Subject: Powered glove for hand rehabilitation at home

We make components for therapy aids and want a product of our own: a powered glove for people who can't open or close their left hand after a stroke. It moves the fingers for them, with a rechargeable supply, at home and without a therapist. We expect 20,000 sets a year on our own lines, and would rather run a few tools often than many tools seldom.

It must fit hands 165 to 190 mm long and 80 to 90 mm wide, and leave the palm free to hold a light ball. All digits may move together. Each long finger should bend by at least 60 degrees at its base, 80 at the middle knuckle and 40 at the end, and the thumb by 40 and 50. Each fingertip must carry 0.1 kg, opening and closing. A full stroke either way may take 6 s at most, and the user sets slower strokes separately for each direction.

No more than 200 g may ride on the hand, and the whole set must stay under 850 g. Whatever doesn't ride on the hand stands on a bedside table, within 185 x 120 x 75 mm when nothing is plugged in. Any line between the two must be at least 1 m long, and must let go when it is pulled with 35 N.

Sessions last up to 30 minutes in rooms up to 25 °C. One charge must last 2.5 hours. Charging is from our 5 V USB-C supply, and our sensing glove for the other hand plugs in with a 3.5 mm jack.

When the user presses stop, or power fails, the hand must go slack at once, whether it was being opened or closed. This must not depend on software.

Please send us a proposal.

**Design reasoning**

**What a limp finger asks**

1. The middle finger sets the load. Its tip load sits about 104 mm from the base knuckle, so 0.1 kg needs 0.1 x 9.81 x 0.104 = 0.10 N m there, in both directions. The middle knuckle needs up to 0.064 N m.

2. Only light parts ride on the hand. Pump, three valves and cells weigh about 140 + 48 + 100 = 288 g, more than the 200 g allowed. They go into a table unit, joined to the glove by one hose.

**Bending a finger without a hinge**

3. Air drives the fingers. A rigid linkage needs its hinge on the wearer's knuckle: set 5 mm off, it shifts by 2 x 5 x sin 45° = 7 mm against the finger in a quarter turn. Cords need a pair per finger to open and close. A bellows on the back of the finger pushes under pressure and pulls under vacuum, while the cloth beneath keeps its length. The wearer's knuckle is the pivot.

4. Each bent knuckle gets its own bellows, with one exception. One long bellows per finger would bow away between its ends. Index, middle and ring finger have three each, thumb and little finger two: thirteen in all. The little finger's outer bellows spans both outer knuckles.

5. The bellows are 17 mm over the crests and 8.6 mm at the roots, with a 0.6 mm wall. The mean diameter of 12.2 mm gives 117 mm². The axis lies 11 mm over the cloth and the knuckle 6 mm under it. At 0.10 N/mm² a straight knuckle gets 117 x 0.10 x 17 = 0.20 N m closing, and at 0.06 N/mm² of vacuum 0.12 N m opening. With 14 mm crests, opening would fall to 0.09 N m, less than the tip load alone needs.

6. There are two lengths: eight bellows of seven folds and five of nine. Thermoplastic polyurethane bears the strain; the short ones are Shore 85 A, and the long ones 90 A so that they don't buckle. They are injected round a ribbed core. Blow moulding needs no core but leaves the inside unshaped, and the cuffs need a cement gap of 0.05 mm a side. Coming off the core, the bore stretches from 7.4 to 15.8 mm, or 114%.

**Holding a push of 14 N on soft cloth**

7. ABS links, inlets and tip plugs join the bellows. Each has a barb that snaps in behind the bellows' neck, and a land on which the cuff is cemented all round. The barb holds and the cement seals.

8. Sprung wire clips hold the necks. At the relief pressure of 0.12 N/mm² a tip clip takes 14 N on two legs of 1.2 mm wire: 7 N x 9.2 mm / 0.17 mm³ = 380 N/mm². Hard-drawn stainless wire yields above 1400 N/mm².

9. Clip runners lie between a pad and a sole. The sole is sewn while the cloth is flat; the pad is cemented on later, so no needle has to pass under a finished chain. Three sole shapes serve 18 anchors.

10. The back of each digit is a row of 2 mm faced neoprene panels, one per bellows, so each bends about one axis, except the little finger's outer one. A sole bridges every cross seam between panels and carries the push over it; the seams to the wrap are zigzagged and carry it themselves. Stretch pockets and loops hold the fingers and leave the palm free. The wrap closes with hook and loop.

11. A manifold on the wrist splits the hose into five tubes. Its core is two ABS trays welded together; the cover, base and sole take a tug on the hose into the wrap.

**Air in, air out, air gone**

12. All digits share one channel. Separate valves for each digit would add weight, current and hoses for control that nobody asked for.

13. A bought diaphragm pump (5 L/min free, 10 W) works through two three-way valves. Both on, it fills the glove; both off, it empties it.

14. A third valve, open without current, vents pressure and vacuum alike. A red push button on the front clears a latch by its own contact, which cuts the drive rail without any software. Two touch keys clear it too, but their chip must first sense the finger, so alone they would leave the stop to software. A 1.2 bar relief valve has its own branch to the room.

15. The hose is 6 x 4 mm polyurethane, about 1.2 m long. Its acetal plug is held by its O-ring alone, which snaps behind a throat in the socket. Air pushes it out with π/4 x 7.05² x 0.12 = 5 N. I estimate that it lets go at 12 N greased and 30 N dry.

**A table unit without a fan**

16. The mean draw is 7.5 + 1.8 + 0.5 = 9.8 W. Two 18650 cells hold 3.7 V x 7 Ah = 26 Wh.

17. The housing is a base, a body and a rim in ABS. The base carries pump, valves and battery, so they are fitted in the open. The pump sits in a silicone sleeve under a clamp. Air enters by twelve floor slots, most of them under the motor, and leaves by three slits high at the back. There is no fan.

18. The main board lies over the battery, with a moulded cover between. Pump and battery leads have 10 A plugs. A 130 mm ribbon lets the lid lie beside the case while it is plugged in. A flush acrylic panel covers the lamps and nine touch keys. The stop button stands on the main board's front edge; its 12 mm cap is pushed on from outside, because the board couldn't pass the wall with it.

**Making, at 20,000 sets a year**

- Injection moulded ABS: housing, light mask, pump clamp, battery cover, manifold, links, inlets, plugs, pads and soles. Round parts are cored from their ends; the base's hooks are formed through the floor, without slides.
- Injection moulded acetal: air socket and plug.
- Injection moulded polyurethane: two bellows.
- Wire bending: four clips, each from one length.
- Steel-rule dies: the flat cloth. Nine panel dies serve thirteen panels.
- Drawn over a fingertip form: pockets and loops.
- Laser cut: the acrylic panel. Sawn: the pump sleeve. Etched and soldered: the two circuit boards.
- Bought: pump, valves, relief valve, sensor, battery, stop button and its cap, connectors, tubes, screws, feet, tapes and thread.

**Assembly and service**

1. Sew binding and panels to the wrap, the soles to wrap and panels, then pockets, loops and strap.
2. Weld the manifold core, push on its tubes and hose, close cover and base, and cement the base to its sole.
3. Press each chain together with cement on the lands. After curing, add clips and pads, push the inlet into its tube and cement the pads down.
4. Fit battery, cover, valves and pump to the base; add body, main board, the stop button's cap, socket and tubes.
5. Build the lid, plug it in and close four screws from below. The feet are stuck over them, so service starts by peeling off the feet. The air plug goes on the hose last.

**Check against the brief**

These changes called for below are still missing from the model that follows: more pressure, more pull for opening, a longer bellows for the little finger, knuckle distances that fit the hand, a larger battery and a hold on the table. All hold up its release.

- Hand size: missed as drawn. The middle finger's knuckles lie 38 and 41 mm apart, where such hands have about 45 and 30 mm, so its inner link must become longer, and the outer link or bellows shorter. Index and ring finger are off in the same way. The one size must then be tested on hands at both limits.
- Use without a therapist: to be tested, with users who put the glove on one-handed.
- Palm free for a ball: to be tested; the wrap's flaps and the strap cross its rear and the thumb's side.
- Knuckle angles: missed at the little finger, whose two outer knuckles share 90 degrees where 120 are asked; the rest to be tested. The little finger's outer bellows must grow to 9 x 120 / 90 = 12 folds, for the same bend per fold, and be tied down at its middle too, as otherwise it would buckle at about (9 / 12)² = 56% of the pressure that nine folds stand. This takes a third bellows tool and 3 x 2.3 = 7 mm of length; fit and buckling have to be tested. Stretching folds use up the push; I estimate 0.11 N m left at 45 degrees, 0.07 at 70 and 0.03 at 90.
- 0.1 kg at a fingertip: missed when opening with straight fingers, where 0.12 N m stands against 0.10 for the load and about 0.01 for the glove's own finger (21 g at 60 mm). That leaves 0.119 - 0.102 - 0.012 = 0.005 N m for the wearer's limp finger, or 11 g at 45 mm, and it weighs more. The bellows need wider crests, or the pump a deeper vacuum. Missed too when closing past about 45 degrees at the middle finger's base knuckle, where over 0.11 N m may be needed with the rest of the finger straight, and past about 70 degrees at its middle knuckle, where it may be about 0.07 N m. The glove must work above 1 bar, with the relief valve set higher to suit. How far has to be worked out, and the bellows tested for buckling; the present cells, when new, allow a mean draw of 26 / 2.5 = 10.4 W.
- Stroke within 6 s: to be tested. Full bellows hold about 594 mm x 117 mm² = 70 ml, or 140 ml of free air: 1.7 s even at free flow. A stroke in one second is out of reach with all thirteen together.
- Slower strokes, set separately: to be tested; the controller can slow the pump through its transistor, differently for each direction.
- On the hand, under 200 g: about 171 g estimated, plus a few grams of branch tubes; to be weighed.
- Whole set, under 850 g: 730 g estimated, to be weighed.
- Table unit: met, 164 x 106 x 64 mm with the stop button's cap, within 185 x 120 x 75 mm.
- Line: length met, about 1.2 m against 1 m. Release below 35 N to be tested; 30 N dry is estimated. But the unit weighs only about 5 N and would be dragged along first, so it needs a clamp or suction feet.
- Charge: to be tested. New cells give 25.9 / 9.8 = 2.6 h at their nominal capacity, which leaves little reserve for ageing or for the higher pressure. At 80% of it they give 0.8 x 2.6 = 2.1 h, so the pack must grow.
- Thirty minutes at 25 °C: to be tested. I estimate a rise of 19 K, to 44 °C; the pack's cut-out is at 50 °C.
- USB-C and 3.5 mm jack: both sockets are in the front wall. Which signals and supply your sensing glove needs, we still have to hear from you.
- Slack on stop or power failure: independence from software is met. On a power failure the vent valve opens by itself; on a stop the push button's contact clears the latch, without the controller or the touch chip. That costs an opening in the housing. Whether the hand goes slack at once is to be tested.
- Few tools: partly met. Bellows, links and soles are shared, but 13 of the 26 moulded shapes are used only once a set, the panels need nine dies, and the little finger's longer bellows a tool of its own. Which ABS parts can share a mould has to be worked out.

Weak spots that stay open: the steel between the bellows' folds is only about (2.3 - 1.2) / 2 = 0.55 mm thick, which the toolmaker must confirm; folds over a bent knuckle are strained by an estimated 25%, so their life needs a cycle test; and a stiff, spastic hand may need more torque than this glove has. How much your users need is a question to you, not yet answered.

design.py (build123d, millimetres) builds the pieces and their assembly, and ends with product, the parts list, where each made piece names the folder of its shop programs. Its other words: bodies: what moves as one, the first standing still; joins: how the copies of a body hold; joints: a tree, each at 0 in the pose drawn; cables: drawn only; order: each copy with the way it comes from, and how far; show: about six seconds of the product at work; stands: false if it is held, hung or bolted down; mounted: what a wall, door or bench holds; flexes: a piece that bends as the hinge; slings: cloth or cord fast to two bodies; yearly: how many are made in a year; spec: the ratings, loads, sizes and flows of such a product; drives: what moves each axis; tools: tool points with their payload. Part 1 of 3:

FILE: design.py
"""Pneumatic hand rehabilitation glove, left hand, with its rechargeable pump unit."""

import functools
import itertools
import math
from collections import namedtuple

from build123d import *


# ---------------------------------------------------------------- pump unit: housing
CORE = (68, 7)  # every level of the housing is this rectangle, grown by a radius
FOOT_R, WAIST_R, NECK_R, TOP_R, PANEL_R = 48, 47, 45, 43, 41
BODY_TOP, HEIGHT = 60, 64
UNDERSIDE, BASE_TOP = 2, 12  # the base is a piece of its own
WALL, RIB, DRAFT, FINE_DRAFT = 2.2, 1.3, 1, 0.6
PLAY, WIDE_PLAY = 0.15, 0.3  # a side: between mouldings, and round the panel, ports and valves
FLOOR = UNDERSIDE + WALL
BASE_ROUND = 7
LIP, LIP_HIGH = 1, 2.5
PANEL_T = 2
DECK = HEIGHT - PANEL_T
WELLS = [(x, y) for x in (-60, 60) for y in (-24, 24)]  # case screws, under the feet
WELL_D, WELL_BORE, WELL_TOP, WELL_END = 9.8, 6.2, 50, 2  # at the top
FOOT_D, FOOT_H = 12, 2.5
BOSS_D, PILOT, PILOT_DEEP, SCREW_HOLE = 6, 2.3, 9.5, 3.2  # for 2.9 thread-forming screws
VENT, VENT_PITCH, VENTS = (2, 16), 4.5, [(-64, 0), (-45.5, 21), (-32, 21), (-18.5, 21)]  # air comes in by threes of slots in the floor, most of them under the motor
SLIT, SLITS = (26, 1.2), (-30, 0, 30)  # and leaves high up, by slits in the rim's seam at the back
PORT_X, PORT_Z = 18, 33
SOCKET_D, GRIP_D, GRIP_LONG = 10, 10, 12  # the air socket and its plug
FRONT = -(CORE[1] / 2 + WAIST_R + 0.2)  # the front wall at the ports

# ---------------------------------------------------------------- pump unit: boards
BOARD_T = 1.6
JACK_AXIS, JACK_NOSE, JACK_BODY = 5, 5, (8, 12, 8)  # 3.5 mm jack for the sensing glove
STOP_BODY, STOP_AXIS, STOP_D = (7, 4.5, 7), 4, 3.5  # stop button: wide, deep, high; its plunger's height over the board, and across
STOP_CAP, STOP_STEM = (12, 3, 1), (6, 2.5)  # its cap: across, thick, and off the wall; the stem that grips the plunger: across, and its reach into the wall
USB, USB_MOUTH = (9, 3.2, 10), FRONT - 0.3  # long-shell USB-C receptacle: wide, high, deep; its mouth is flush with the leaning wall
MAIN_TOP = PORT_Z - JACK_AXIS
MAIN_Z = MAIN_TOP - BOARD_T
MAIN_X, MAIN_Y, MAIN_CORNER = (-54, 33), (-47.5, -8), 14
MAIN_SCREWS = [(-49, -31), (-49, -13), (28, -13), (28, -41)]
Jst = namedtuple("Jst", "series amps poles pitch wide deep high mated")
LOAD_JST, DISPLAY_JST = (Jst("PH", 2, poles, 2, 2 * poles + 1.9, 4.5, 6, 8) for poles in (2, 9))
PUMP_JST, BATTERY_JST = (Jst("VH", 10, poles, 3.96, 3.96 * poles - 0.1, 8.5, 10.9, 16.5) for poles in (2, 4))
HEADERS = {"pump": (PUMP_JST, -48, -23, 90), "battery": (BATTERY_JST, -36, -13.5, 0), "display": (DISPLAY_JST, -17, -12, 0),
           "suction": (LOAD_JST, -2.5, -12, 0), "pressure": (LOAD_JST, 4.5, -12, 0), "vent": (LOAD_JST, 11.5, -12, 0)}  # x, y and turn
PIN_ROW, VH_HOLE = 0.5, 1.7  # a header's pins stand off its middle; the holes for JST VH
SENSOR_AT, SENSOR_BODY = (2, -35.5), (10, 7, 8)  # at its row of pins
SENSOR_PORT = (-2.5, 0.5, PORT_Z - MAIN_TOP)  # from there to the root of its barb, which points to the back, level with the cross
DISPLAY, DISPLAY_AT, DISPLAY_R = (104, 72), (0, -3), 8
MASK_T = 3
DISPLAY_Z = DECK - MASK_T - BOARD_T
DISPLAY_PEGS = [(x, y) for s in (-1, 1) for x, y in ((s * 48, -19), (s * 32, 29))]  # they locate the board under the light mask
MASK_WIDE, EAR_WIDE, EAR_T, EAR_TOP = 109, 28, 1.6, DECK - 6  # the mask's two ears step down beside the board
DISPLAY_SCREWS = [(DISPLAY_AT[0] + x, DISPLAY_AT[1] + y) for x in (-59, 59) for y in (-9, 9)]
DISPLAY_HEADER, RIBBON_TURN = (HEADERS["display"][1], -24), 36  # the ribbon runs back to this y and returns: 130 mm from plug to plug
SMALL_BOSS, SMALL_PILOT, SMALL_HOLE = 5, 1.7, 2.5  # for 2.2 thread-forming screws; the pegs' holes are as wide
KEYS = [(x, y) for x in (-46, 46) for y in (25.5, -4)] + [(18.5 * k, -32.5) for k in range(-2, 3)]
DIGITS = [(x, 11, 8) for x in (-29, 29)] + [(x, -1, 6) for x in (-16, -6.5, 6.5, 16)]  # x, y, length of a stroke
LAMPS = [(0, 1.5), (0, -3.5), (-17, 26), (0, 26), (17, 26)]  # the colon and three modes
LIGHT_SLOT, LIGHT_GAP, LAMP_D = 1.4, 2.6, 3.2
KEY_D, KEY_WIRE, KEY_EYE = 9, 0.5, 4  # a touch spring round each key's lamp brings its electrode up to the panel

# ---------------------------------------------------------------- pump unit: air and supply
TUBE_D, TUBE_BORE, SOFT_BORE, TUBE_R = 6, 4, 3, 7  # 6 x 4 hose, and 6 x 3 silicone tube, which takes a quarter turn of this radius between straight runs
SENSOR_BEND = 8.5  # the sensor's tube bends from barb to barb, and needs more
BARB_LONG, BARB_AT, AIR_BORE = 5.5, 2.5, 2.5  # a barb's length, its crest's distance from its root, and its bore
Barb, BARB_NOSE = namedtuple("Barb", "stem crest shoulder tip"), 0.7  # the nose, from shoulder to tip, leads into the tube's bore
UNIT_BARB, PLUG_BARB = Barb(4.1, 4.6, 4.2, 3.2), Barb(4.1, 4.6, 4.2, 3.9)
PUMP_AT = (16, 21, 24)  # the middle of the head's face
PUMP_HEAD, PUMP_MOTOR, PUMP_PORT = (32, 26), (28, 38), 8
SLEEVE_D, SLEEVE_BORE, SLEEVE_LONG, SLEEVE_SQUEEZE = 36, 31.5, 22, 0.3
CLAMP_X = PUMP_AT[0] - PUMP_HEAD[1] / 2
CLAMP_WIDE, CLAMP_T, CLAMP_EAR, CLAMP_LIFT = 14, 2, 23, 3
VALVE_X, VALVE_Y = (33, 47.5), PUMP_AT[1] - PUMP_PORT  # suction and pressure valve, at their common ports
VENT_VALVE = (63.5, -12.5)  # at its port
VALVE_COIL, VALVE_HEAD, VALVE_VENT = (13, 20, 15), (11, 8), (3, 4)
VALVE_Z, VALVE_STUB = FLOOR + VALVE_COIL[2] / 2, VALVE_HEAD[0] / 2 + 0.5
HOOK_AT, HOOK_WIDE, HOOK_BARB, HOOK_Z = 19, 6, 0.6, FLOOR + VALVE_COIL[2] + 0.2
HOOK = [(0.3, FLOOR), (1.9, FLOOR), (1.4, HOOK_Z + 2.2), (0.4, HOOK_Z + 2.2), (-HOOK_BARB, HOOK_Z + 0.5), (-HOOK_BARB, HOOK_Z), (0.1, HOOK_Z)]
SILENCER, TAG = (7, 6), 2.5
WYE_AT, WYE_ANGLE, WYE_ROOT = (sum(VALVE_X) / 2, -17, VALVE_Z), 30, 6.5
CROSS_AT, CROSS_ROOT = (PORT_X, -21, PORT_Z), 3.5
TEE_AT = (47.5, 2, PORT_Z)
RELIEF_AT, RELIEF = (TEE_AT[0], -14, PORT_Z), (8, 14)  # at its barb's root; across and long
CELL_D, PACK_LONG, PACK_AT, TAPE_T = 18.5, 68, (-11, -24), 0.5  # the pack is built in, under the main board
PACK_TAPE, PACK_TOP = (PACK_LONG - 10, 30), FLOOR + CELL_D + 0.1  # the tape lies sunk in the floor, under both cells; the cover's underside
LID_X, LID_Y, LID_T, LID_RIBS = (-53, 32), (-38, -9), 1, (-27.5, -6.5, 18)  # the battery's cover; its ribs bear on the board between the pins
END_RIB, END_RIBS = (RIB, 9), [(PACK_AT[0] + side * (PACK_LONG / 2 + RIB), PACK_AT[1] + 2) for side in (-1, 1)]
POSTS = [(at, PACK_TOP) for at in MAIN_SCREWS] + [((CLAMP_X, PUMP_AT[1] + side * CLAMP_EAR), PUMP_AT[2] + CLAMP_LIFT) for side in (-1, 1)]
SOCKET_BORE, SOCKET_DEEP, SOCKET_LONG, NOSE_LONG = 7.05, 11.5, 13.5, 11
THROAT_D, THROAT_END, RAMP, NOSE_D = 6.85, 5.5, 0.7, 6.6  # the plug's O-ring snaps through the socket's throat into its seat
RING_AT, RING_BORE, RING_CORD, RING_ROOT = 7, 4.5, 1.5, 4.6

# ---------------------------------------------------------------- glove: cloth
# The hand's frame: x toward the thumb, y toward the fingers, z out of its back, zero on the cloth just behind the middle finger's base knuckle.
HAND = Location((-233, 8, 103), (25, -30, 8))
CLOTH, TAPE, THREAD = 2, 1, 0.5
HAND_AXIS, CUFF = -22, -92
# The wrap goes round from its outer flap to its inner one. For each flat: its roll about the hand, its distance from the
# hand's axis at the knuckles and at the cuff, the radius of the bend after it, and y of its front edge at both sides.
WRAP = [(-169, 23, 21, 12, (-44, -42)), (-100, 57, 33, 12, (-22, -12)), (-32, 32.5, 24.5, 20, (1, 2)), (-13, 24, 22.5, 20, (2, 0)),
        (0, 22, 22, 20, (-1, -4)), (14, 24.5, 22, 18, (-5, -20)), (65, 67, 27.5, 11, (-37, -48)), (191, 20, 18, 0, (-44, -38))]
OUTER_FLAP, INNER_FLAP, FLAP_R = 24, -14, 21  # x of the flaps' ends
BINDING = 8
FLAP_TAPE, FLAP_TAPE_AT = (24, 26), (3, -66)
STRAP_WIDE, STRAP_ROLL, STRAP_R = 20, 0.25, 10  # the strap lies a quarter of the way round the bend to the thumb
STRAP_BACK, STRAP_PALM = ((23, -76), (39, -85)), ((-8, -66), (10, -77))  # the corners of its ends
STRAP_FRONT, STRAP_LEAN = (52, 8, -8), (0.3, 0.8, -0.5)  # the flat in the thumb's web, and its normal
STRAP_EDGES = [((47, 64), (46, 63)), ((35, 53), (26, 44))]  # x of both edges, where each bend starts and ends
GUSSET_EDGES, GUSSET_BACK, GUSSET_FRONT = [((44, 67), (42, 65))], ((45, -15), (62, -27)), ((38, -2), (58, -12))
PATCH, PATCH_BACK, PATCH_PALM = (12, 23), (36.5, -62, -23), (12, -57, -32)  # the box stitches: size, and x, y and heading of each
TACK, TACK_AT = 14, (56, -14, -8)  # the seam along the gusset
FINGER_WIDE, TIP_LONG, SEAM_BEFORE = 26, 26, 7.5
POCKET_T, POCKET_DEEP, POCKET_SLOPE = 1, 13, 6
LOOP_LONG, LOOP_STITCH_GAP = 27, 4  # the loop behind a pocket; its seams stop so far short of the knuckle
ZIGZAG_PITCH, ZIGZAG_WIDE, ZIGZAG_COUNT = 3.6, 4, 3
WEB_SEAM = (-3, 16)  # from the wrap's edge: the seam between two knuckle panels, on the inside. All three are drawn as long as the shortest
FINE_PITCH, FINE_WIDE, STITCH_INSET = 2.4, 1.2, 1.3  # the narrow zigzag round a fingertip and along the gusset

# ---------------------------------------------------------------- glove: bellows chains
CHAIN_Z = 11  # the chain's axis over the cloth
KNUCKLE_DEEP = 6  # the wearer's knuckle under it
CREST_D, NECK_D, SKIN = 17, 8.6, 0.6  # a bellows over its crests, and at its roots and necks; its wall
FOLD, END_FOLD, SHORT, LONG = 2.3, 2.1, 7, 9  # the folds' pitch, the cone at each end, and how many folds the two bellows have
ROOT_R, CREST_R = 0.25, 0.25  # inside the wall's bends
LINK_D, COLLAR_D = 8, 11  # a link's waist, and a bellows' cuff or an inlet's collar beside a clip's ring
RING_IN, CUFF_STEP, CUFF_END, COLLAR_END = 0.7, (0.5, 1.2), 3.6, 2  # from a ring to the folds, to the step up to the cuff and its end, and to the end of the inlet's collars
STRETCH = 0.5  # a spigot is so much thicker than the neck that it goes into
BOND_LINE = 0.05  # a side: the room for cement between a cuff and its land
SPIGOT_BARB, SPIGOT_TIP = (1.6, 8.7), (2.8, 7.1)  # from the ring, and across: the barb that snaps in behind a neck, and its lead-in
LINK_BORE = (4.4, 5)  # at the core pin's tip and at the mouth
SHORT_LINK, LONG_LINK, INLET = 15, 19, 23  # from ring to ring
WIRE, WIRE_BEND, WIRE_TRACK = 1.2, 1.8, 5.1  # a tip clip's two legs bear 14 N at the relief pressure: 380 N/mm2
RING_R = (NECK_D + WIRE) / 2
EYE_GRIP = 0.32  # a side: the eye's throat is so much narrower than its bore; the runners spring over a cuff
PAD_WIDE, PAD_T, PAD_R, PAD_INSET = 13.5, 2, 2, 1.9  # wide enough for a wall beside the wire
SOLE_T, PEG_D, PEG_HIGH, PEG_PITCH = 1.2, 2, 0.9, 5
STITCH_HOLE, STITCH_SUNK, STITCH_PITCH, STITCH_ROWS = 1.2, 0.4, 2.4, 6.6
SEAM_CLEAR = 2  # from a seam under a sole to the nearest needle holes
TIP_RUN = 14.5  # here the tip clip's runners turn in, so that it can't be drawn out of its pad
# Each digit: its flat of the wrap, its base knuckle on that flat, its spread, the lean of its knuckles' axes to the cloth,
# its links, its knuckles' ranges, and the two edges of its cloth behind the tip, as (along, across) from the root outward.
Digit = namedtuple("Digit", "flat at spread lean links ranges left right")
DIGIT = {
    "index": Digit(5, (24.5, -2), 14, -14, (LONG_LINK, SHORT_LINK), (70, 90, 50), [(-20, 26), (30, 26), (37, 22), (45, 16)], [(-25, -16), (6, -15), (17, -10), (32, -10)]),
    "middle": Digit(4, (0, 6), -4, 0, (LONG_LINK, LONG_LINK), (70, 90, 50), [(-20, 22), (32, 17), (44, 12), (52, 11)], [(-20, -22), (26, -21), (35, -17.5), (48, -15)]),
    "ring": Digit(3, (-19, 7), -14, 14, (SHORT_LINK, SHORT_LINK), (70, 90, 50), [(-20, 22), (12, 18), (21, 12), (35, 11.5)], [(-20, -22), (28, -21), (38, -16), (44, -14.5)]),
    "little": Digit(2, (-40, 4), -30, 24, (LONG_LINK,), (70, 90), [(-15, -1), (-4, 3), (7, 10)], [(-25, -24), (4, -20), (12, -16)]),
    "thumb": Digit(6, (33, -36), 33, 0, (SHORT_LINK,), (50, 60), [(-20, 11), (0, 13), (8, 14)], [(-20, -4), (0, -8), (8, -11)]),
}
KNUCKLES = {3: ("base", "middle", "end"), 2: ("base", "end")}
PRESSURE, VACUUM = 0.10, 0.06  # N/mm2

# ---------------------------------------------------------------- glove: manifold and tubes
MANIFOLD = HAND * Location((-13, -60, 0), (0, 0, -2))
COVER_LONG, COVER_FLAT, COVER_TOP, COVER_EAVE, COVER_ARCH, COVER_FOOT, COVER_T = 78, 48, 18, 5.5, 7.2, 0.2, 1.6
COVER_BACK, COVER_WAIST, COVER_FRONT, COVER_STEP = -11, 8.5, 12.5, (14, 21)
RECESS_D, RECESS_DEEP, RECESS_AT = 6, 0.6, (23, 9.5)  # a round recess in the rear wall beside each tube, at this x and z
GALLERY_D, GALLERY_T, GALLERY_Y = 8.4, 1.3, (-3, 0, 3)  # back, weld and front of the core
GALLERY_Z = COVER_TOP - COVER_T - GALLERY_D / 2
END_PORT, MID_PORT, SHOULDER = (31, 4.5), (6.5, GALLERY_Z), (20, GALLERY_Z)
OUTLETS = {"little": (-END_PORT[0], END_PORT[1]), "ring": (-MID_PORT[0], MID_PORT[1]), "middle": MID_PORT, "index": END_PORT}
REAR_PORTS = (OUTLETS["little"], OUTLETS["index"])  # for the hose and the thumb's tube
TONGUE, TONGUE_PLAY, TONGUE_LEAD = (1.2, 0.6), 0.1, 10  # thick and high, its play a side and its lead-in: it locates the halves
RIDGE = 0.4  # the back half's energy director, drawn as moulded: the ultrasonic weld melts it and shuts the gap
BRANCH_BORE = 3.5  # the digits' tubes are 6 x 3.5
CORE_BARB = Barb(4.5, 4.95, 4.4, BRANCH_BORE - 0.1)  # thicker than the others, for ABS; its tip enters the tube's bore
PLATE_T, SEAM_STEP = 1.4, 0.2  # the base, which stands a little back from the cover's rim
COVER_SCREWS, COVER_SEAT, COVER_BOSS, COVER_PILOT = [(x, -6.2) for x in (-22.5, 22.5)], 3, 4.8, 10  # z under the head and under the boss; the hole's depth
HEAD_ROOM, SEAT_BOSS = 4.5, 6.2
WRIST = [(-30, -8.1), (7, 0), (17.5, 0), (45, -5.8)]  # the wrap's face under the manifold, as (x, z)
SADDLE_X, SADDLE_WIDE, SADDLE_Y, SADDLE_ROWS = (-8, 23), 18, -1, 14  # the manifold's sole
KEEL_X, KEEL_WIDE, KEEL_NOSE = (-19, 17.5), 10, 3  # the hollow keel under the base; it rises to z = KEEL_NOSE toward the hose
HOSE_PULL = 30  # N: the most that the air plug holds when its grease is gone
THUMB_LOOP = [(17.5, -87, 4), (18.5, -102, 1), (23, -115, -3), (32, -121, -6), (42, -119, -9), (47, -107, -11), (48, -90, -11)]
HOSE_WAY = [(17, -98, 29), (9, -129, 20), (-8, -153, 10), (-35, -171, 4.2), (-63, -182, 3.4), (-92, -193, 3.4)]
HOSE_WAY += [(-125, -212, 3.4), (-160, -226, 4), (-184, -207, 6), (-165, -184, 9), (-125, -182, 11)]
HOSE_WAY += [(-88, -185, 11), (-62, -188, 10), (-34, -194, 6)]
HOSE_WAY += [(-4, -212, 4.4), (16, -290, 3.6), (-35, -380, 3.4), (-140, -390, 3.4), (-232, -310, 4.4), (-261, -170, 12), (-269, -100, 40)]


# ================================================================ shapes that several pieces use
def oval(radius, z):
    """The housing's outline at one level."""
    with BuildSketch(Plane.XY.offset(z)) as outline:
        RectangleRounded(CORE[0] + 2 * radius, CORE[1] + 2 * radius, radius)
    return outline.sketch


def turned(profile):
    """A round body about X, from points (x, diameter)."""
    with BuildPart() as body:
        with BuildSketch():
            Polygon(*[(x, d / 2) for x, d in profile], align=None)
        revolve(axis=Axis.X)
    return body.part


def barb_profile(root, way=1, size=UNIT_BARB):
    """A barb from its root to its tip."""
    return [(root + way * x, d) for x, d in ((0, size.stem), (BARB_AT, size.stem), (BARB_AT, size.crest), (BARB_LONG - BARB_NOSE, size.shoulder), (BARB_LONG, size.tip))]


def pointing(at, toward):
    """The place that turns a round body's X toward a direction."""
    return Plane(at, x_dir=toward, z_dir=Vector(toward).cross(Vector(0.3, 0.5, 0.8))).location


def barb(at, toward, root=0):
    """A solid barb on a stem `root` long, and the bore through it."""
    place = pointing(at, toward)
    stem = [(0, UNIT_BARB.stem)] if root else []
    tip = root + BARB_LONG
    return place * turned([(0, 0), *stem, *barb_profile(root), (tip, 0)]), place * turned([(-1, 0), (-1, AIR_BORE), (tip, AIR_BORE), (tip, 0)])


def with_barbs(body, *ports):
    """A bought air part with its barbs, each (at, toward, root)."""
    barbs = [barb(*port) for port in ports]
    with BuildPart() as part:
        add([body, *[stem for stem, _ in barbs]])
        for _, bore in barbs:
            add(bore, mode=Mode.SUBTRACT)
    return part.part


def swollen(d, bore):
    """How thick a tube is where a barb has stretched its bore to d."""
    return math.sqrt(TUBE_D**2 - bore**2 + d**2)


def tube_along(path, bore=SOFT_BORE, barbs=(UNIT_BARB, UNIT_BARB)):
    """A soft tube, swollen at each end by the barb that it sits on, and drawn 0.05 into it."""
    with BuildPart() as tube:
        with BuildSketch(Plane(path @ 0, z_dir=path % 0)):
            Circle(TUBE_D / 2)
            Circle(bore / 2, mode=Mode.SUBTRACT)
        sweep(path=path)
        for at, way, (stem, crest, shoulder, tip) in zip((path @ 0, path @ 1), (path % 0, -(path % 1)), barbs):
            with Locations(pointing(at, way)):
                add(turned([(0, 0), (0, swollen(stem, bore)), (BARB_AT, swollen(crest, bore)), (BARB_LONG - 0.1, TUBE_D - 0.1), (BARB_LONG - 0.1, 0)]))
                lining = [(-1, stem), (BARB_AT - 1, stem), (BARB_AT, crest), (BARB_LONG - BARB_NOSE, shoulder), (BARB_LONG + 0.1, tip - 0.05)]
                add(turned([(-1, 0), *[(x, d - 0.1) for x, d in lining], (BARB_LONG + 0.1, 0)]), mode=Mode.SUBTRACT)
    return tube.part


def bent_tube(*corners, radius=TUBE_R):
    with BuildLine() as path:
        FilletPolyline(*corners, radius=radius) if len(corners) > 2 else Line(*corners)
    return tube_along(path.wire())


def slung_tube(start, end, *way, bore=BRANCH_BORE, barbs=(CORE_BARB, CORE_BARB)):
    """A tube that hangs between two barbs, each an Axis from its root: two arcs from each point of its way to the next."""
    points = [start.position + start.direction * BARB_LONG, *map(Vector, way), end.position + end.direction * BARB_LONG]
    bisectors = [((b - a).normalized() + (c - b).normalized()).normalized() for a, b, c in zip(points, points[1:], points[2:])]
    headings = [start.direction, *bisectors, -end.direction]
    with BuildLine() as path:
        Line(start.position, points[0])
        for a, leaving, b, coming in zip(points, headings, points[1:], headings[1:]):
            chord, ahead = (b - a).length, (b - a).dot(leaving + coming)
            arm = chord**2 / (ahead + math.sqrt(ahead**2 + 2 * (1 - leaving.dot(coming)) * chord**2))
            middle = (a + b + (leaving - coming) * arm) / 2
            TangentArc(a, middle, tangent=leaving)
            TangentArc(b, middle, tangent=-coming)
        Line(points[-1], end.position)
    return tube_along(path.wire(), bore, barbs)


def post(at, d, z0, z1, draft=DRAFT):
    """A drafted pin, d across at its free end z1."""
    root = d / 2 + abs(z1 - z0) * math.tan(math.radians(draft))
    return Solid.make_cone(root, d / 2, abs(z1 - z0), Plane((*at, z0), z_dir=(0, 0, z1 - z0)))


def pilot_hole(at, mouth, end):
    return post(at, PILOT - 0.2, mouth, end, FINE_DRAFT)


def rib(at, size, top):
    """A drafted rib on the base's floor."""
    with BuildPart() as wall:
        with BuildSketch(Plane((*at, top))):
            Rectangle(*size)
        extrude(amount=FLOOR - top, taper=-FINE_DRAFT)
    return wall.part


# ================================================================ pump unit: made pieces
def valve_hooks():
    """For each valve: x of the face that its hook bears on, the hook's y, and the side on which it stands."""
    valves = [(VALVE_X[0], VALVE_Y, -1), (VALVE_X[1], VALVE_Y, 1), (*VENT_VALVE, 1)]
    return [(x + side * VALVE_COIL[0] / 2, y + HOOK_AT, side) for x, y, side in valves]


def hook_windows(high, into=0.0):
    """The rooms under the hooks' barbs, open through the floor."""
    return [Solid.make_box(2, HOOK_WIDE, high + into, Plane((x - side * 0.7 - 1, y - HOOK_WIDE / 2, 0))) for x, y, side in valve_hooks()]


def post_cores(grow):
    """The posts are cored from the underside, up to their screws' holes."""
    return [post(at, BOSS_D - 2 * RIB + grow, UNDERSIDE, top - PILOT_DEEP - RIB + grow / 2, FINE_DRAFT) for at, top in POSTS]


def make_base():
    _, pump_y, pump_z = PUMP_AT
    with BuildPart() as base:
        extrude(oval(FOOT_R, BASE_TOP), amount=UNDERSIDE - BASE_TOP, taper=2 * DRAFT)
        fillet(base.edges().group_by(Axis.Z)[0], BASE_ROUND)
        extrude(oval(FOOT_R - WALL + LIP, BASE_TOP), amount=LIP_HIGH)
        with BuildPart(mode=Mode.SUBTRACT) as room:
            extrude(oval(FOOT_R - WALL + 0.05, BASE_TOP + LIP_HIGH), amount=FLOOR - BASE_TOP - LIP_HIGH, taper=2 * DRAFT)
            fillet(room.edges().group_by(Axis.Z)[0], BASE_ROUND - WALL)
        add([post(at, WELL_D, FLOOR, WELL_TOP) for at in WELLS])
        # posts for the battery's cover with the main board on it, and for the pump's clamp
        add([post(at, BOSS_D, FLOOR - 1, top, FINE_DRAFT) for at, top in POSTS])
        add([pilot_hole(at, top, top - PILOT_DEEP) for at, top in POSTS] + post_cores(0), mode=Mode.SUBTRACT)
        # the pump's cradle
        with BuildPart() as cradle:
            add([rib((CLAMP_X + side * 8, pump_y), (RIB, SLEEVE_D), pump_z - 8) for side in (-1, 1)])
            with Locations((CLAMP_X, pump_y, pump_z)):
                Cylinder(SLEEVE_D / 2, SLEEVE_LONG, rotation=(0, 90, 0), mode=Mode.SUBTRACT)
        # the battery's pocket; the ribs at its ends locate the cover too
        add([rib(at, END_RIB, PACK_TOP + LID_T) for at in END_RIBS])
        add([rib((PACK_AT[0] - 3, PACK_AT[1] + side * (CELL_D + RIB)), (22, RIB), FLOOR + 10) for side in (-1, 1)])
        with Locations((*PACK_AT, FLOOR)):
            Box(PACK_TAPE[0] + 2, PACK_TAPE[1] + 2, 2 * TAPE_T, mode=Mode.SUBTRACT)
        # each valve stands against a rib, between two stops, under a hook
        for fence, middle, y, wide in ((WYE_AT[0], WYE_AT[0], VALVE_Y, 24), (VENT_VALVE[0] - (VALVE_X[1] - WYE_AT[0]), *VENT_VALVE, 8)):
            coil = y + (VALVE_HEAD[1] + VALVE_COIL[1]) / 2
            add(rib((fence, coil), (1, 16), VALVE_Z + 3))
            add([rib((middle, coil + side * (VALVE_COIL[1] / 2 + WIDE_PLAY + RIB / 2)), (wide, RIB), FLOOR + 1.7) for side in (-1, 1)])
        for x, y, side in valve_hooks():
            with BuildPart():
                with BuildSketch(Plane.XZ.offset(-y)):
                    Polygon(*[(x + side * u, z) for u, z in HOOK][::side], align=None)
                extrude(amount=HOOK_WIDE / 2, both=True)
                add(rib((x, y), (HOOK_WIDE, HOOK_WIDE - 0.5), HOOK_Z + 3), mode=Mode.INTERSECT)  # draft on its sides
        add(hook_windows(FLOOR), mode=Mode.SUBTRACT)
        add([post(at, WELL_BORE, UNDERSIDE, WELL_TOP - WELL_END) for at in WELLS], mode=Mode.SUBTRACT)
        with Locations(*[(*at, WELL_TOP) for at in WELLS]):
            Hole(SCREW_HOLE / 2, WELL_END + 1)
        with BuildSketch(Plane.XY.offset(UNDERSIDE)):
            with Locations(*WELLS):
                Circle(FOOT_D / 2 + 0.2)
        extrude(amount=FOOT_H - UNDERSIDE, mode=Mode.SUBTRACT)
        with BuildSketch(Plane.XY.offset(UNDERSIDE)):
            with Locations(*VENTS):
                with GridLocations(VENT_PITCH, 0, 3, 1):
                    SlotOverall(VENT[1], VENT[0], rotation=90)
        extrude(amount=WALL, mode=Mode.SUBTRACT)
    return base.part


def body_skin(inset=0.0):
    with BuildPart() as skin:
        loft([oval(r - inset, z) for r, z in ((FOOT_R, BASE_TOP), (WAIST_R, (BASE_TOP + BODY_TOP) / 2), (NECK_R, BODY_TOP))])
    return skin.part


def port_outlines():
    """The openings in the front wall, for the air socket, the 3.5 mm jack, the stop button's cap and USB-C."""
    with BuildSketch(Plane.XZ.offset(-FRONT - 2 * WALL)) as ports:
        with Locations((PORT_X, PORT_Z)):
            Circle(SOCKET_D / 2 + WIDE_PLAY)
        with Locations((-PORT_X, PORT_Z)):
            Circle(JACK_NOSE / 2 + WIDE_PLAY)
        with Locations((0, MAIN_TOP + STOP_AXIS)):
            Circle(STOP_STEM[0] / 2 + WIDE_PLAY)
        with Locations((-PORT_X, MAIN_Z - USB[1] / 2)):
            SlotOverall(USB[0] + 2 * WIDE_PLAY, USB[1] + 2 * WIDE_PLAY)
    return ports.sketch


def air_slits(deep):
    """The rooms that notch the back of the body's top edge, and break the rim's lip behind it."""
    with BuildPart() as slits:
        with Locations(*[(x, NECK_R, BODY_TOP) for x in SLITS]):
            Box(SLIT[0], 6 * WALL, deep, align=(Align.CENTER, Align.CENTER, Align.MAX))
    return slits.part


def make_body():
    with BuildPart() as body:
        add(body_skin())
        add(body_skin(WALL), mode=Mode.SUBTRACT)
        extrude(oval(FOOT_R - WALL + LIP + PLAY, BASE_TOP), amount=LIP_HIGH + 0.2, taper=DRAFT, mode=Mode.SUBTRACT)
        extrude(port_outlines(), amount=4 * WALL, mode=Mode.SUBTRACT)
        add(air_slits(SLIT[1]), mode=Mode.SUBTRACT)
    return body.part


def mask_outline(grow, z):
    with BuildSketch(Plane((*DISPLAY_AT, z))) as outline:
        RectangleRounded(MASK_WIDE + 2 * grow, DISPLAY[1] + 2 * grow, DISPLAY_R + grow)
    return outline.sketch


def make_rim():
    with BuildPart() as rim:
        loft([oval(NECK_R, BODY_TOP), oval(NECK_R - 0.05, BODY_TOP + 1.2), oval(TOP_R, HEIGHT)], ruled=True)
        extrude(oval(PANEL_R + WIDE_PLAY, DECK), amount=PANEL_T, mode=Mode.SUBTRACT)
        # the lip that enters the body
        with BuildPart():
            extrude(oval(NECK_R - WALL - PLAY, BODY_TOP), amount=-LIP_HIGH)
            extrude(oval(NECK_R - WALL - PLAY - 1.1, BODY_TOP), amount=-LIP_HIGH, mode=Mode.SUBTRACT)
            add(air_slits(LIP_HIGH), mode=Mode.SUBTRACT)
        # the window for the light mask, which is screwed up into it from below
        extrude(mask_outline(WIDE_PLAY, DECK), amount=BODY_TOP - DECK, taper=DRAFT, mode=Mode.SUBTRACT)
        add([post(at, SMALL_BOSS, BODY_TOP, EAR_TOP) for at in DISPLAY_SCREWS])
        with Locations(*[(*at, DECK) for at in DISPLAY_SCREWS]):
            Hole(SMALL_PILOT / 2, DECK - EAR_TOP)
        add([post(at, BOSS_D, BODY_TOP, WELL_TOP) for at in WELLS])
        add([pilot_hole(at, WELL_TOP, BODY_TOP) for at in WELLS], mode=Mode.SUBTRACT)
    return rim.part


def make_panel():
    with BuildPart() as panel:
        extrude(oval(PANEL_R, 0), amount=PANEL_T)
    return panel.part


def strokes(x, y, size):
    """The middle and the direction of each of a digit's seven strokes, a to g."""
    half = size / 2
    return [(x, y + size, 0), (x + half, y + half, 90), (x + half, y - half, 90), (x, y - size, 0), (x - half, y - half, 90), (x - half, y + half, 90), (x, y, 0)]


def make_light_mask():
    """Zero on its underside, to which the display board is stuck"""
    edge, top = MASK_WIDE / 2, EAR_TOP - DECK + MASK_T
    foot, end = top - EAR_T, DISPLAY_SCREWS[-1][0] + SMALL_BOSS / 2 + 1
    with BuildPart() as mask:
        with BuildSketch(Plane.XZ.offset(-DISPLAY_AT[1])):
            Polygon((edge - RIB - 0.5, 0), (edge - RIB - 0.3, foot), (end, foot), (end, top), (edge + 0.1, top), (edge, 0), align=None)
            mirror(about=Plane.YZ)
        extrude(amount=EAR_WIDE, both=True)
        with BuildSketch(Plane((*DISPLAY_AT, foot))):
            RectangleRounded(2 * end, EAR_WIDE, 3)
        extrude(amount=-foot, taper=DRAFT, mode=Mode.INTERSECT)
        with Locations(*[(*at, top) for at in DISPLAY_SCREWS]):
            Hole(SMALL_HOLE / 2, EAR_T)
        add([post(at, SMALL_HOLE - 2 * PLAY, 0, -BOARD_T) for at in DISPLAY_PEGS])
        with BuildSketch():
            add(mask_outline(0, 0))
            for x, y, size in DIGITS:
                with Locations(*[Location((u, v), turn) for u, v, turn in strokes(x, y, size)]):
                    SlotOverall(size - LIGHT_GAP, LIGHT_SLOT, mode=Mode.SUBTRACT)
            with Locations(*LAMPS):
                Circle(LAMP_D / 2, mode=Mode.SUBTRACT)
            with Locations(*KEYS):
                Circle(KEY_D / 2 + WIDE_PLAY, mode=Mode.SUBTRACT)
        extrude(amount=MASK_T)
    return mask.part


def make_display_board():
    with BuildPart() as board:
        with BuildSketch():
            with Locations(DISPLAY_AT):
                RectangleRounded(*DISPLAY, DISPLAY_R)
            with Locations(*DISPLAY_PEGS):
                Circle(SMALL_HOLE / 2, mode=Mode.SUBTRACT)
        extrude(amount=BOARD_T)
    return board.part


def main_outline():
    (left, right), (front, back) = MAIN_X, MAIN_Y
    return [(left + MAIN_CORNER + 4, front), (right, front), (right, back), (left, back), (left, front + MAIN_CORNER - 2)]


def header_pin(name, number):
    """Where a header's pin passes through the main board."""
    jst, x, y, turn = HEADERS[name]
    return tuple((Location((x, y), turn) * Pos((number - (jst.poles + 1) / 2) * jst.pitch, PIN_ROW)).position)[:2]


def make_main_board():
    with BuildPart() as board:
        with BuildSketch():
            Polygon(*main_outline(), align=None)
            with Locations(*MAIN_SCREWS):
                Circle(SCREW_HOLE / 2, mode=Mode.SUBTRACT)
            with Locations(*[header_pin(name, k + 1) for name in ("pump", "battery") for k in range(HEADERS[name][0].poles)]):
                Circle(VH_HOLE / 2, mode=Mode.SUBTRACT)
        extrude(amount=BOARD_T)
    return board.part


def make_battery_cover():
    """Zero on its underside. Screwed down with the main board, it holds the pack in its pocket and keeps the board's pins off it"""
    (left, right), (front, back), (x, y), high = LID_X, LID_Y, MAIN_SCREWS[-1], MAIN_Z - PACK_TOP
    with BuildPart() as cover:
        with BuildSketch() as plan:
            Polygon((left, front), (2 * x - right, front), (2 * x - right, y + x - right), (right, y + x - right), (right, back), (left, back), align=None)
            fillet(plan.vertices(), 2)
            with Locations(*END_RIBS):
                Rectangle(END_RIB[0] + 2 * PLAY, END_RIB[1] + 2 * PLAY, mode=Mode.SUBTRACT)
        extrude(amount=LID_T)
        with BuildSketch(Plane.XY.offset(LID_T)):
            with Locations(*[(at, (front + back) / 2) for at in LID_RIBS]):
                Rectangle(LID_T, back - front - 2)
        extrude(amount=high - LID_T, taper=DRAFT)
        add([post(at, BOSS_D, LID_T, high) for at in MAIN_SCREWS])
        add([post(at, SCREW_HOLE, high, 0) for at in MAIN_SCREWS], mode=Mode.SUBTRACT)
    return cover.part


def make_pump_sleeve():
    """Drawn as extruded: the pump's head stretches it."""
    return turned([(x * SLEEVE_LONG / 2, d) for x, d in ((-1, SLEEVE_BORE), (-1, SLEEVE_D), (1, SLEEVE_D), (1, SLEEVE_BORE))])


def make_pump_clamp():
    """A saddle about the pump's axis. Screwed home, it squeezes the sleeve, which the pump's head has stretched, by 17%."""
    inside = SLEEVE_D / 2 - SLEEVE_SQUEEZE
    with BuildPart() as clamp:
        with BuildSketch(Plane.YZ):
            Circle(inside + CLAMP_T)
            with Locations((0, CLAMP_LIFT + CLAMP_T / 2)):
                Rectangle(2 * CLAMP_EAR + BOSS_D + 1, CLAMP_T)
            Circle(inside, mode=Mode.SUBTRACT)
        extrude(amount=CLAMP_WIDE, both=True)
        with BuildSketch(Plane.XY.offset(CLAMP_LIFT)):
            RectangleRounded(CLAMP_WIDE, 2 * CLAMP_EAR + BOSS_D, 2.5)
        extrude(amount=SLEEVE_D / 2, taper=DRAFT, mode=Mode.INTERSECT)
        with Locations(*[(0, side * CLAMP_EAR) for side in (-1, 1)]):
            Hole(SCREW_HOLE / 2)
    return clamp.part


def seat(deep):
    """The O-ring's seat in the socket, which tapers 1 in 50."""
    return SOCKET_BORE + (RING_AT - deep) / 50


def socket_bore():
    throat = [(0, SOCKET_BORE + 0.9), (1.2, THROAT_D + 0.09), (THROAT_END, THROAT_D)]
    return throat + [(deep, seat(deep)) for deep in (THROAT_END + RAMP, SOCKET_DEEP)] + [(SOCKET_DEEP, AIR_BORE + 0.15), (SOCKET_LONG + BARB_LONG, AIR_BORE)]


def make_air_socket():
    """Along X from its mouth; its ear is screwed down with the main board."""
    ear = (MAIN_SCREWS[-1][1] - FRONT, PORT_X - MAIN_SCREWS[-1][0])
    with BuildPart() as socket:
        add(turned([(0, 0), (0, SOCKET_D), (SOCKET_LONG, SOCKET_D), *barb_profile(SOCKET_LONG), (SOCKET_LONG + BARB_LONG, 0)]))
        with BuildSketch(Plane.XY.offset(-1)):
            with Locations((ear[0], ear[1] / 2)):
                SlotCenterToCenter(-ear[1], BOSS_D + 0.6, rotation=90)
        extrude(amount=2)
        add(post(ear, BOSS_D, -1, -JACK_AXIS))
        with Locations(ear):
            Hole(SCREW_HOLE / 2)
        add(turned([(0, 0), *socket_bore(), (SOCKET_LONG + BARB_LONG, 0)]), mode=Mode.SUBTRACT)
    return socket.part


def plug_bore():
    return [(-NOSE_LONG, AIR_BORE + 0.3), (GRIP_LONG / 4, AIR_BORE), (GRIP_LONG + BARB_LONG, AIR_BORE + 0.25)]


def make_air_plug():
    """Along X, outward from the shoulder that meets the socket. Its O-ring seals, squeezed 18%, and is its catch: the throat
    squeezes it 25%, which holds some 12 N greased (30 N dry) against the air's 5 N, and lets go when the hose is pulled."""
    front, back = (-RING_AT + side * 0.65 * RING_CORD for side in (-1, 1))
    return turned([(-NOSE_LONG, NOSE_D - 1), (-NOSE_LONG + 0.8, NOSE_D), (front, NOSE_D), (front, RING_ROOT), (back, RING_ROOT), (back, NOSE_D),
                   (0, NOSE_D), (0, GRIP_D), (GRIP_LONG - 0.5, GRIP_D), (GRIP_LONG, GRIP_D - 1), *barb_profile(GRIP_LONG, size=PLUG_BARB), *plug_bore()[::-1]])


# ================================================================ pump unit: bought pieces
def pump_tag(side):
    return Vector(-PUMP_HEAD[1] - PUMP_MOTOR[1] - TAG / 2, 0, side * 10)


def make_pump():
    """Along X, the head's face at zero: suction port toward -y, pressure port toward +y."""
    (head_d, head), (motor_d, motor) = PUMP_HEAD, PUMP_MOTOR
    with BuildPart() as pump:
        end = -head - motor
        add(turned([(end - 2, 0), (end - 2, 9), (end, 10), (end, motor_d - 2), (end + 1, motor_d), (-head, motor_d),
                    (-head, head_d), (-0.8, head_d), (0, head_d - 1.6), (0, 0)]))
        with Locations(*[pump_tag(side) for side in (-1, 1)]):
            Box(TAG + 1, TAG, 0.5)
    return with_barbs(pump.part, *[((0, side * PUMP_PORT, PUMP_PORT), (1, 0, 0)) for side in (-1, 1)])


def valve_tag(side):
    return Vector(side * 2.5, VALVE_HEAD[1] / 2 + VALVE_COIL[1] - 2, VALVE_COIL[2] / 2 + TAG)


def valve_body():
    """Along Y: the port to the room points to +y, and a stub up."""
    head_d, head = VALVE_HEAD
    with BuildPart() as valve:
        Cylinder(head_d / 2, head, rotation=(90, 0, 0))
        Cylinder(TUBE_D / 2, VALVE_STUB, align=(Align.CENTER, Align.CENTER, Align.MIN))
        with Locations((0, (head + VALVE_COIL[1]) / 2, 0)):
            Box(*VALVE_COIL)
        with BuildSketch(Plane.XZ.offset(-head / 2 - VALVE_COIL[1])):
            Circle(VALVE_VENT[0] / 2)
            Circle(VALVE_VENT[0] / 2 - 0.4, mode=Mode.SUBTRACT)
        extrude(amount=-VALVE_VENT[1])
        with Locations(*[valve_tag(side) for side in (-1, 1)]):
            Box(1.5, 0.5, TAG, align=(Align.CENTER, Align.CENTER, Align.MAX))
    return valve.part


def make_valve():
    """The common port points up, the glove port to -y."""
    return with_barbs(valve_body(), ((0, 0, VALVE_STUB), (0, 0, 1)), ((0, -VALVE_HEAD[1] / 2, 0), (0, -1, 0)))


def make_vent_valve():
    return with_barbs(valve_body(), ((0, 0, VALVE_STUB), (0, 0, 1)))


def make_silencer():
    d, long = SILENCER
    return turned([(0, VALVE_VENT[0] - 0.1), (0, d), (long - 1, d), (long, d - 2), (long, 0), (VALVE_VENT[1] + 0.5, 0), (VALVE_VENT[1] + 0.5, VALVE_VENT[0] - 0.1)])


def wye_leg(side):
    return Vector(side * math.sin(math.radians(WYE_ANGLE)), math.cos(math.radians(WYE_ANGLE)), 0)


def make_wye():
    return with_barbs(Solid.make_sphere(3.2), *[((0, 0, 0), way, WYE_ROOT) for way in (wye_leg(-1), wye_leg(1), (0, -1, 0))])


def make_cross():
    return with_barbs(Box(2 * CROSS_ROOT, 2 * CROSS_ROOT, TUBE_D), *[((0, 0, 0), way, CROSS_ROOT) for way in ((1, 0, 0), (0, 1, 0), (-1, 0, 0), (0, -1, 0))])


def make_tee():
    return with_barbs(Box(2 * CROSS_ROOT, 2 * CROSS_ROOT, TUBE_D), *[((0, 0, 0), way, CROSS_ROOT) for way in ((1, 0, 0), (-1, 0, 0), (0, -1, 0))])


def make_relief_valve():
    """Along X from its one barb. It blows off into the room through the holes in its cap."""
    d, long = RELIEF
    with BuildPart() as valve:
        add(turned([(0, 0), (0, d - 1), (0.5, d), (long - 4, d), (long - 4, d - 1.5), (long, d - 1.5), (long, AIR_BORE), (long - 4, AIR_BORE), (long - 4, 0)]))
        with Locations((long - 2, 0)):
            Hole(0.8)
    return with_barbs(valve.part, ((0, 0, 0), (-1, 0, 0)))


def make_pressure_sensor():
    """On the board's top, zero at its middle pin."""
    body = Pos(Y=SENSOR_PORT[1]) * Box(*SENSOR_BODY, align=(Align.CENTER, Align.MAX, Align.MIN))
    return with_barbs(body, (SENSOR_PORT, (0, 1, 0)))


def make_key_spring():
    """As the panel presses it, from 5 mm free: a coil whose last turns lie flat."""
    with BuildPart() as spring:
        Cylinder(KEY_D / 2, MASK_T, align=(Align.CENTER, Align.CENTER, Align.MIN))
        Cylinder(KEY_D / 2 - KEY_WIRE, MASK_T - KEY_WIRE, align=(Align.CENTER, Align.CENTER, Align.MIN), mode=Mode.SUBTRACT)
        Hole(KEY_EYE / 2)
    return spring.part


def make_battery():
    with BuildPart() as pack:
        with BuildSketch(Plane.YZ):
            with Locations((0, CELL_D / 2)):
                SlotOverall(2 * CELL_D, CELL_D)
        extrude(amount=PACK_LONG / 2, both=True)
        chamfer(pack.faces().filter_by(Axis.X).edges(), 0.8)
    return pack.part


def make_battery_tape():
    with BuildPart() as tape:
        Box(*PACK_TAPE, TAPE_T, align=(Align.CENTER, Align.CENTER, Align.MAX))
    return tape.part


def make_jack():
    """On the board's top, its front face at y = 0."""
    with BuildPart() as jack:
        Box(*JACK_BODY, align=(Align.CENTER, Align.MIN, Align.MIN))
        with BuildSketch(Plane.XZ) as nose:
            with Locations((0, JACK_AXIS)):
                Circle(JACK_NOSE / 2)
        extrude(amount=MAIN_Y[0] - FRONT)
        with Locations(Location((0, 0, JACK_AXIS), (90, 0, 0))):
            Hole(1.8, JACK_BODY[1] - 1)
            Cylinder(1.8, 8, mode=Mode.SUBTRACT)
    return jack.part


def make_stop_button():
    """On the board's top, its front face at y = 0. Its plunger ends flush with the wall, so that the board can be lowered in."""
    with BuildPart() as button:
        Box(*STOP_BODY, align=(Align.CENTER, Align.MIN, Align.MIN))
        with BuildSketch(Plane.XZ):
            with Locations((0, STOP_AXIS)):
                Circle(STOP_D / 2)
        extrude(amount=MAIN_Y[0] - FRONT)
    return button.part


def make_stop_cap():
    """Along X, outward from the plunger's end."""
    (d, thick, gap), (stem, deep) = STOP_CAP, STOP_STEM
    end = gap + thick
    return turned([(-deep, STOP_D - 0.1), (-deep, stem), (gap, stem), (gap, d), (end - 0.8, d), (end, d - 1.6), (end, 0), (0, 0), (0, STOP_D - 0.1)])


def make_usb_socket():
    """Under the board, its mouth at y = 0."""
    wide, high, deep = USB
    with BuildPart() as socket:
        with BuildSketch(Plane.XZ):
            with Locations((0, -high / 2)):
                SlotOverall(wide, high)
        extrude(amount=-deep)
        with BuildSketch(Plane.XZ):
            with Locations((0, -high / 2)):
                SlotOverall(wide - 0.6, high - 0.6)
                Rectangle(6.7, 0.7, mode=Mode.SUBTRACT)
        extrude(amount=0.8 - deep, mode=Mode.SUBTRACT)
    return socket.part


def plug_outline(jst, grow):
    """A JST housing, with the rib that keys it."""
    with BuildSketch() as outline:
        Rectangle(jst.wide - 1.1 + 2 * grow, jst.deep - 1.5 + 2 * grow)
        with Locations((0, -jst.deep / 2 + 0.5)):
            Rectangle(1.2 + 2 * grow, 1)
    return outline.sketch


def make_header(jst):
    with BuildPart() as header:
        Box(jst.wide, jst.deep, jst.high, align=(Align.CENTER, Align.CENTER, Align.MIN))
        extrude(Pos(Z=1.5) * plug_outline(jst, 0), amount=jst.high, mode=Mode.SUBTRACT)
    return header.part


def make_lead_plug(jst):
    with BuildPart() as plug:
        extrude(Pos(Z=1.5) * plug_outline(jst, 0.02), amount=jst.mated - 1.5)
    return plug.part


def make_screw(d, long):
    """A pan-head screw for plastics, its shank toward -z."""
    head, high = {2.9: (5.5, 2.4), 2.2: (4.2, 1.8)}[d]
    with BuildPart() as screw:
        with BuildSketch(Plane.XZ):
            Polygon((0, -long), (0.1 * d, -long), (d / 2, 0.8 * d - long), (d / 2, 0), (head / 2, 0), (head / 2, 0.55 * high), (head / 3, high), (0, high), align=None)
        revolve(axis=Axis.Z)
        with Locations(*[Location((0, 0, high), (0, 0, turn)) for turn in (0, 90)]):
            Box(head / 2, 0.2 * d, high, mode=Mode.SUBTRACT)
    return screw.part


def make_foot():
    with BuildPart() as foot:
        Cylinder(FOOT_D / 2, FOOT_H, align=(Align.CENTER, Align.CENTER, Align.MAX))
        fillet(foot.edges().sort_by(Axis.Z)[0], 1)
    return foot.part


def make_o_ring():
    with BuildPart() as ring:
        Torus((RING_BORE + RING_CORD) / 2, RING_CORD / 2)
    return ring.part


# The air's way: room or glove > suction valve > pump > pressure valve > room or glove. Both glove ports meet in the wye,
# and the cross feeds the socket, the sensor and the tee. From the tee each safety valve has its own branch to the room: the relief
# valve blows off at 1.2 bar whatever the others do, and without current the vent valve lets out both pressure and vacuum.
def make_suction_tube():
    x, y, z = PUMP_AT
    return bent_tube((x, VALVE_Y, z + PUMP_PORT), (VALVE_X[0], VALVE_Y, z + PUMP_PORT), (VALVE_X[0], VALVE_Y, VALVE_Z + VALVE_STUB))


def make_pressure_tube():
    x, y, z = Vector(PUMP_AT) + (0, PUMP_PORT, PUMP_PORT)
    return bent_tube((x, y, z), (VALVE_X[1], y, z), (VALVE_X[1], VALVE_Y, z), (VALVE_X[1], VALVE_Y, VALVE_Z + VALVE_STUB))


def make_valve_tube():
    """From the wye's middle to one valve."""
    across = VALVE_X[1] - WYE_AT[0]
    return bent_tube(wye_leg(1) * WYE_ROOT, wye_leg(1) * (across / wye_leg(1).X), (across, VALVE_Y - VALVE_HEAD[1] / 2 - WYE_AT[1], 0))


def make_riser_tube():
    x, y, z = WYE_AT
    turn = y - WYE_ROOT - BARB_LONG - TUBE_R
    return bent_tube((x, y - WYE_ROOT, z), (x, turn, z), (x, turn, PORT_Z), (x, CROSS_AT[1], PORT_Z), (PORT_X + CROSS_ROOT, CROSS_AT[1], PORT_Z))


def make_socket_tube():
    return bent_tube((PORT_X, CROSS_AT[1] - CROSS_ROOT, PORT_Z), (PORT_X, FRONT + SOCKET_LONG, PORT_Z))


def make_sensor_tube():
    """A level quarter turn, from the cross to the sensor's side port."""
    port = Vector(*SENSOR_AT, MAIN_TOP) + SENSOR_PORT
    return bent_tube((PORT_X - CROSS_ROOT, CROSS_AT[1], PORT_Z), (port.X, CROSS_AT[1], PORT_Z), port, radius=SENSOR_BEND)


def make_safety_tube():
    return bent_tube((PORT_X, CROSS_AT[1] + CROSS_ROOT, PORT_Z), (PORT_X, TEE_AT[1], PORT_Z), Vector(TEE_AT) - (CROSS_ROOT, 0, 0))

def make_relief_tube():
    return bent_tube(Vector(TEE_AT) - (0, CROSS_ROOT, 0), RELIEF_AT)


def make_vent_tube():
    x, y, z = TEE_AT
    return bent_tube((x + CROSS_ROOT, y, z), (VENT_VALVE[0], y, z), (*VENT_VALVE, z), (*VENT_VALVE, VALVE_Z + VALVE_STUB))


# ================================================================ glove: cloth
# Cloth is cut flat and drawn round the hand. A Drape lists the outer faces of its flats in order, the outer radius of each
# bend between them, and for each bend where its two edges lie, measured in the direction `along`, as it starts and ends.
Drape = namedtuple("Drape", "flats radii edges along thick ends")
Bend = namedtuple("Bend", "axis radius angle rulings")


def crease(a, b, depth=0.0):
    """The line that lies `depth` under both planes; a turns into b about it."""
    way = a.z_dir.cross(b.z_dir)
    high_a, high_b = (p.z_dir.dot(p.origin) - depth for p in (a, b))
    return Axis((b.z_dir.cross(way) * high_a + way.cross(a.z_dir) * high_b) / way.dot(way), way)


def reach(point, way, along, value):
    """Where the line through point comes to `value` in the direction `along`."""
    return point + way * ((value - point.dot(along)) / way.dot(along))


def bends_of(drape, steps=6):
    """Each bend with the straight lines across it: their two ends on the outer face, and the normal there."""
    bends = []
    for a, b, radius, (first, last) in zip(drape.flats, drape.flats[1:], drape.radii, drape.edges):
        axis, angle, rulings = crease(a, b, radius), a.z_dir.get_angle(b.z_dir), []
        for f in (k / steps for k in range(steps + 1)):
            normal = a.z_dir.rotate(Axis((0, 0, 0), axis.direction), f * angle)
            ends = [reach(axis.position + normal * radius, axis.direction, drape.along, u + (v - u) * f) for u, v in zip(first, last)]
            rulings.append((*ends, normal))
        bends.append(Bend(axis, radius, angle, rulings))
    return bends


def flats_of(drape):
    """The outer face of each flat. The first and the last run out to the corners in `ends`, which are rounded."""
    bends, faces = bends_of(drape), []
    for a, b in zip(bends, bends[1:]):
        faces.append(Face(Wire.make_polygon([*a.rulings[-1][:2], *b.rulings[0][1::-1]])))
    tabs = []
    for plane, ruling, (corners, radius) in zip((drape.flats[0], drape.flats[-1]), (bends[0].rulings[0], bends[-1].rulings[-1]), drape.ends):
        far = [lying_on(plane, *corner) for corner in corners]
        tab = Face(Wire.make_polygon([*ruling[:2], *far[::-1]]))
        tabs.append(tab.fillet_2d(radius, [tab.vertices().sort_by_distance(p)[0] for p in far]) if radius else tab)
    return [tabs[0], *faces, tabs[1]]


def lying_on(plane, x, y):
    return reach(Vector(x, y, 0), Vector(0, 0, 1), plane.z_dir, plane.z_dir.dot(plane.origin))


def draped(drape):
    with BuildPart() as cloth:
        for face, plane in zip(flats_of(drape), drape.flats):
            extrude(face, amount=drape.thick, dir=-plane.z_dir)
        for bend in bends_of(drape):
            loft([Face(Wire.make_polygon([a, b, b - normal * drape.thick, a - normal * drape.thick])) for a, b, normal in bend.rulings])
    return cloth.part


@functools.cache
def wrap_flats():
    """The wrap's outer faces, each with its zero at the knuckles, its x round the hand and its y toward the fingers."""
    planes = []
    for roll, at_knuckles, at_cuff, *_ in WRAP:
        out = Vector(math.sin(math.radians(roll)), 0, math.cos(math.radians(roll)))
        across, along = Vector(out.Z, 0, -out.X), Vector(0, -CUFF, 0) + out * (at_knuckles - at_cuff)
        planes.append(Plane(Vector(0, 0, HAND_AXIS) + out * at_knuckles, x_dir=across, z_dir=across.cross(along)))
    return planes


def wrap_drape():
    edges = [((CUFF, a[4][1]), (CUFF, b[4][0])) for a, b in zip(WRAP, WRAP[1:])]
    ends = [(((OUTER_FLAP, CUFF), (OUTER_FLAP, WRAP[0][4][0])), FLAP_R), (((INNER_FLAP, CUFF), (INNER_FLAP, WRAP[-1][4][1])), 6)]
    return Drape(wrap_flats(), [row[3] for row in WRAP], edges, Vector(0, 1, 0), CLOTH, ends)


def binding_drape():
    span = (CUFF, CUFF + BINDING)
    ends = [([(x, y) for y in span], 0) for x in (OUTER_FLAP - FLAP_R, OUTER_FLAP - FLAP_R)]
    return Drape([p.offset(TAPE) for p in wrap_flats()], [row[3] + TAPE for row in WRAP], [(span, span)] * (len(WRAP) - 1), Vector(0, 1, 0), TAPE, ends)


def strap_flats():
    """The outer faces of the strap: on the back of the hand, in the thumb's web, and on the palm."""
    bend = bends_of(wrap_drape())[DIGIT["index"].flat]
    normal = bend.rulings[0][2].rotate(Axis((0, 0, 0), bend.axis.direction), STRAP_ROLL * bend.angle)
    back = Plane(bend.axis.position + normal * (bend.radius + TAPE + CLOTH), z_dir=normal)
    return [back, Plane(STRAP_FRONT, z_dir=STRAP_LEAN), wrap_flats()[0].offset(CLOTH)]


def strap_drape():
    return Drape(strap_flats(), [STRAP_R] * 2, STRAP_EDGES, Vector(1, 0, 0), CLOTH, [(STRAP_BACK, STRAP_WIDE / 2 - 1), (STRAP_PALM, STRAP_WIDE / 2 - 1)])


def gusset_drape():
    """The wider piece that lies over the strap where it rounds the thumb's web."""
    return Drape([p.offset(CLOTH) for p in strap_flats()[:2]], [STRAP_R + CLOTH], GUSSET_EDGES, Vector(1, 0, 0), CLOTH, [(GUSSET_BACK, 2), (GUSSET_FRONT, 2)])


def make_wrap():
    return draped(wrap_drape())


def make_cuff_binding():
    return draped(binding_drape())


def make_flap_binding():
    """It goes on from the cuff's binding, round the outer flap and along its front edge. The strap presses it flat where it crosses."""
    plane = wrap_flats()[0]
    with BuildPart() as tape:
        with BuildSketch(plane):
            flap = add(plane.to_local_coords(flats_of(wrap_drape())[0]))
            field = offset(flap, amount=-BINDING, mode=Mode.PRIVATE)
            front = flap.edges().filter_by(GeomType.LINE).sort_by(Axis.Y)[-1].vertices().sort_by(Axis.X)
            with Locations((0, 0), (Vector(front[1]) - Vector(front[0])) / 2):  # open toward the bend
                add(field, mode=Mode.SUBTRACT)
        extrude(amount=TAPE)
        with Locations((OUTER_FLAP - FLAP_R, CUFF, HAND_AXIS)):
            Box(4 * FLAP_R, 3 * BINDING, 4 * FLAP_R, align=(Align.MAX, Align.CENTER, Align.CENTER), mode=Mode.SUBTRACT)
        add(Pos(plane.z_dir * TAPE / 5) * make_strap(), mode=Mode.SUBTRACT)
    return tape.part


def make_strap():
    return draped(strap_drape())


def make_gusset():
    return draped(gusset_drape())


def tape_of(size):
    with BuildPart() as tape:
        with BuildSketch():
            RectangleRounded(*size, 1.5)
        extrude(amount=TAPE)
    return tape.part


def make_flap_tape():
    return tape_of(FLAP_TAPE)


def make_strap_tape():
    return tape_of(PATCH)
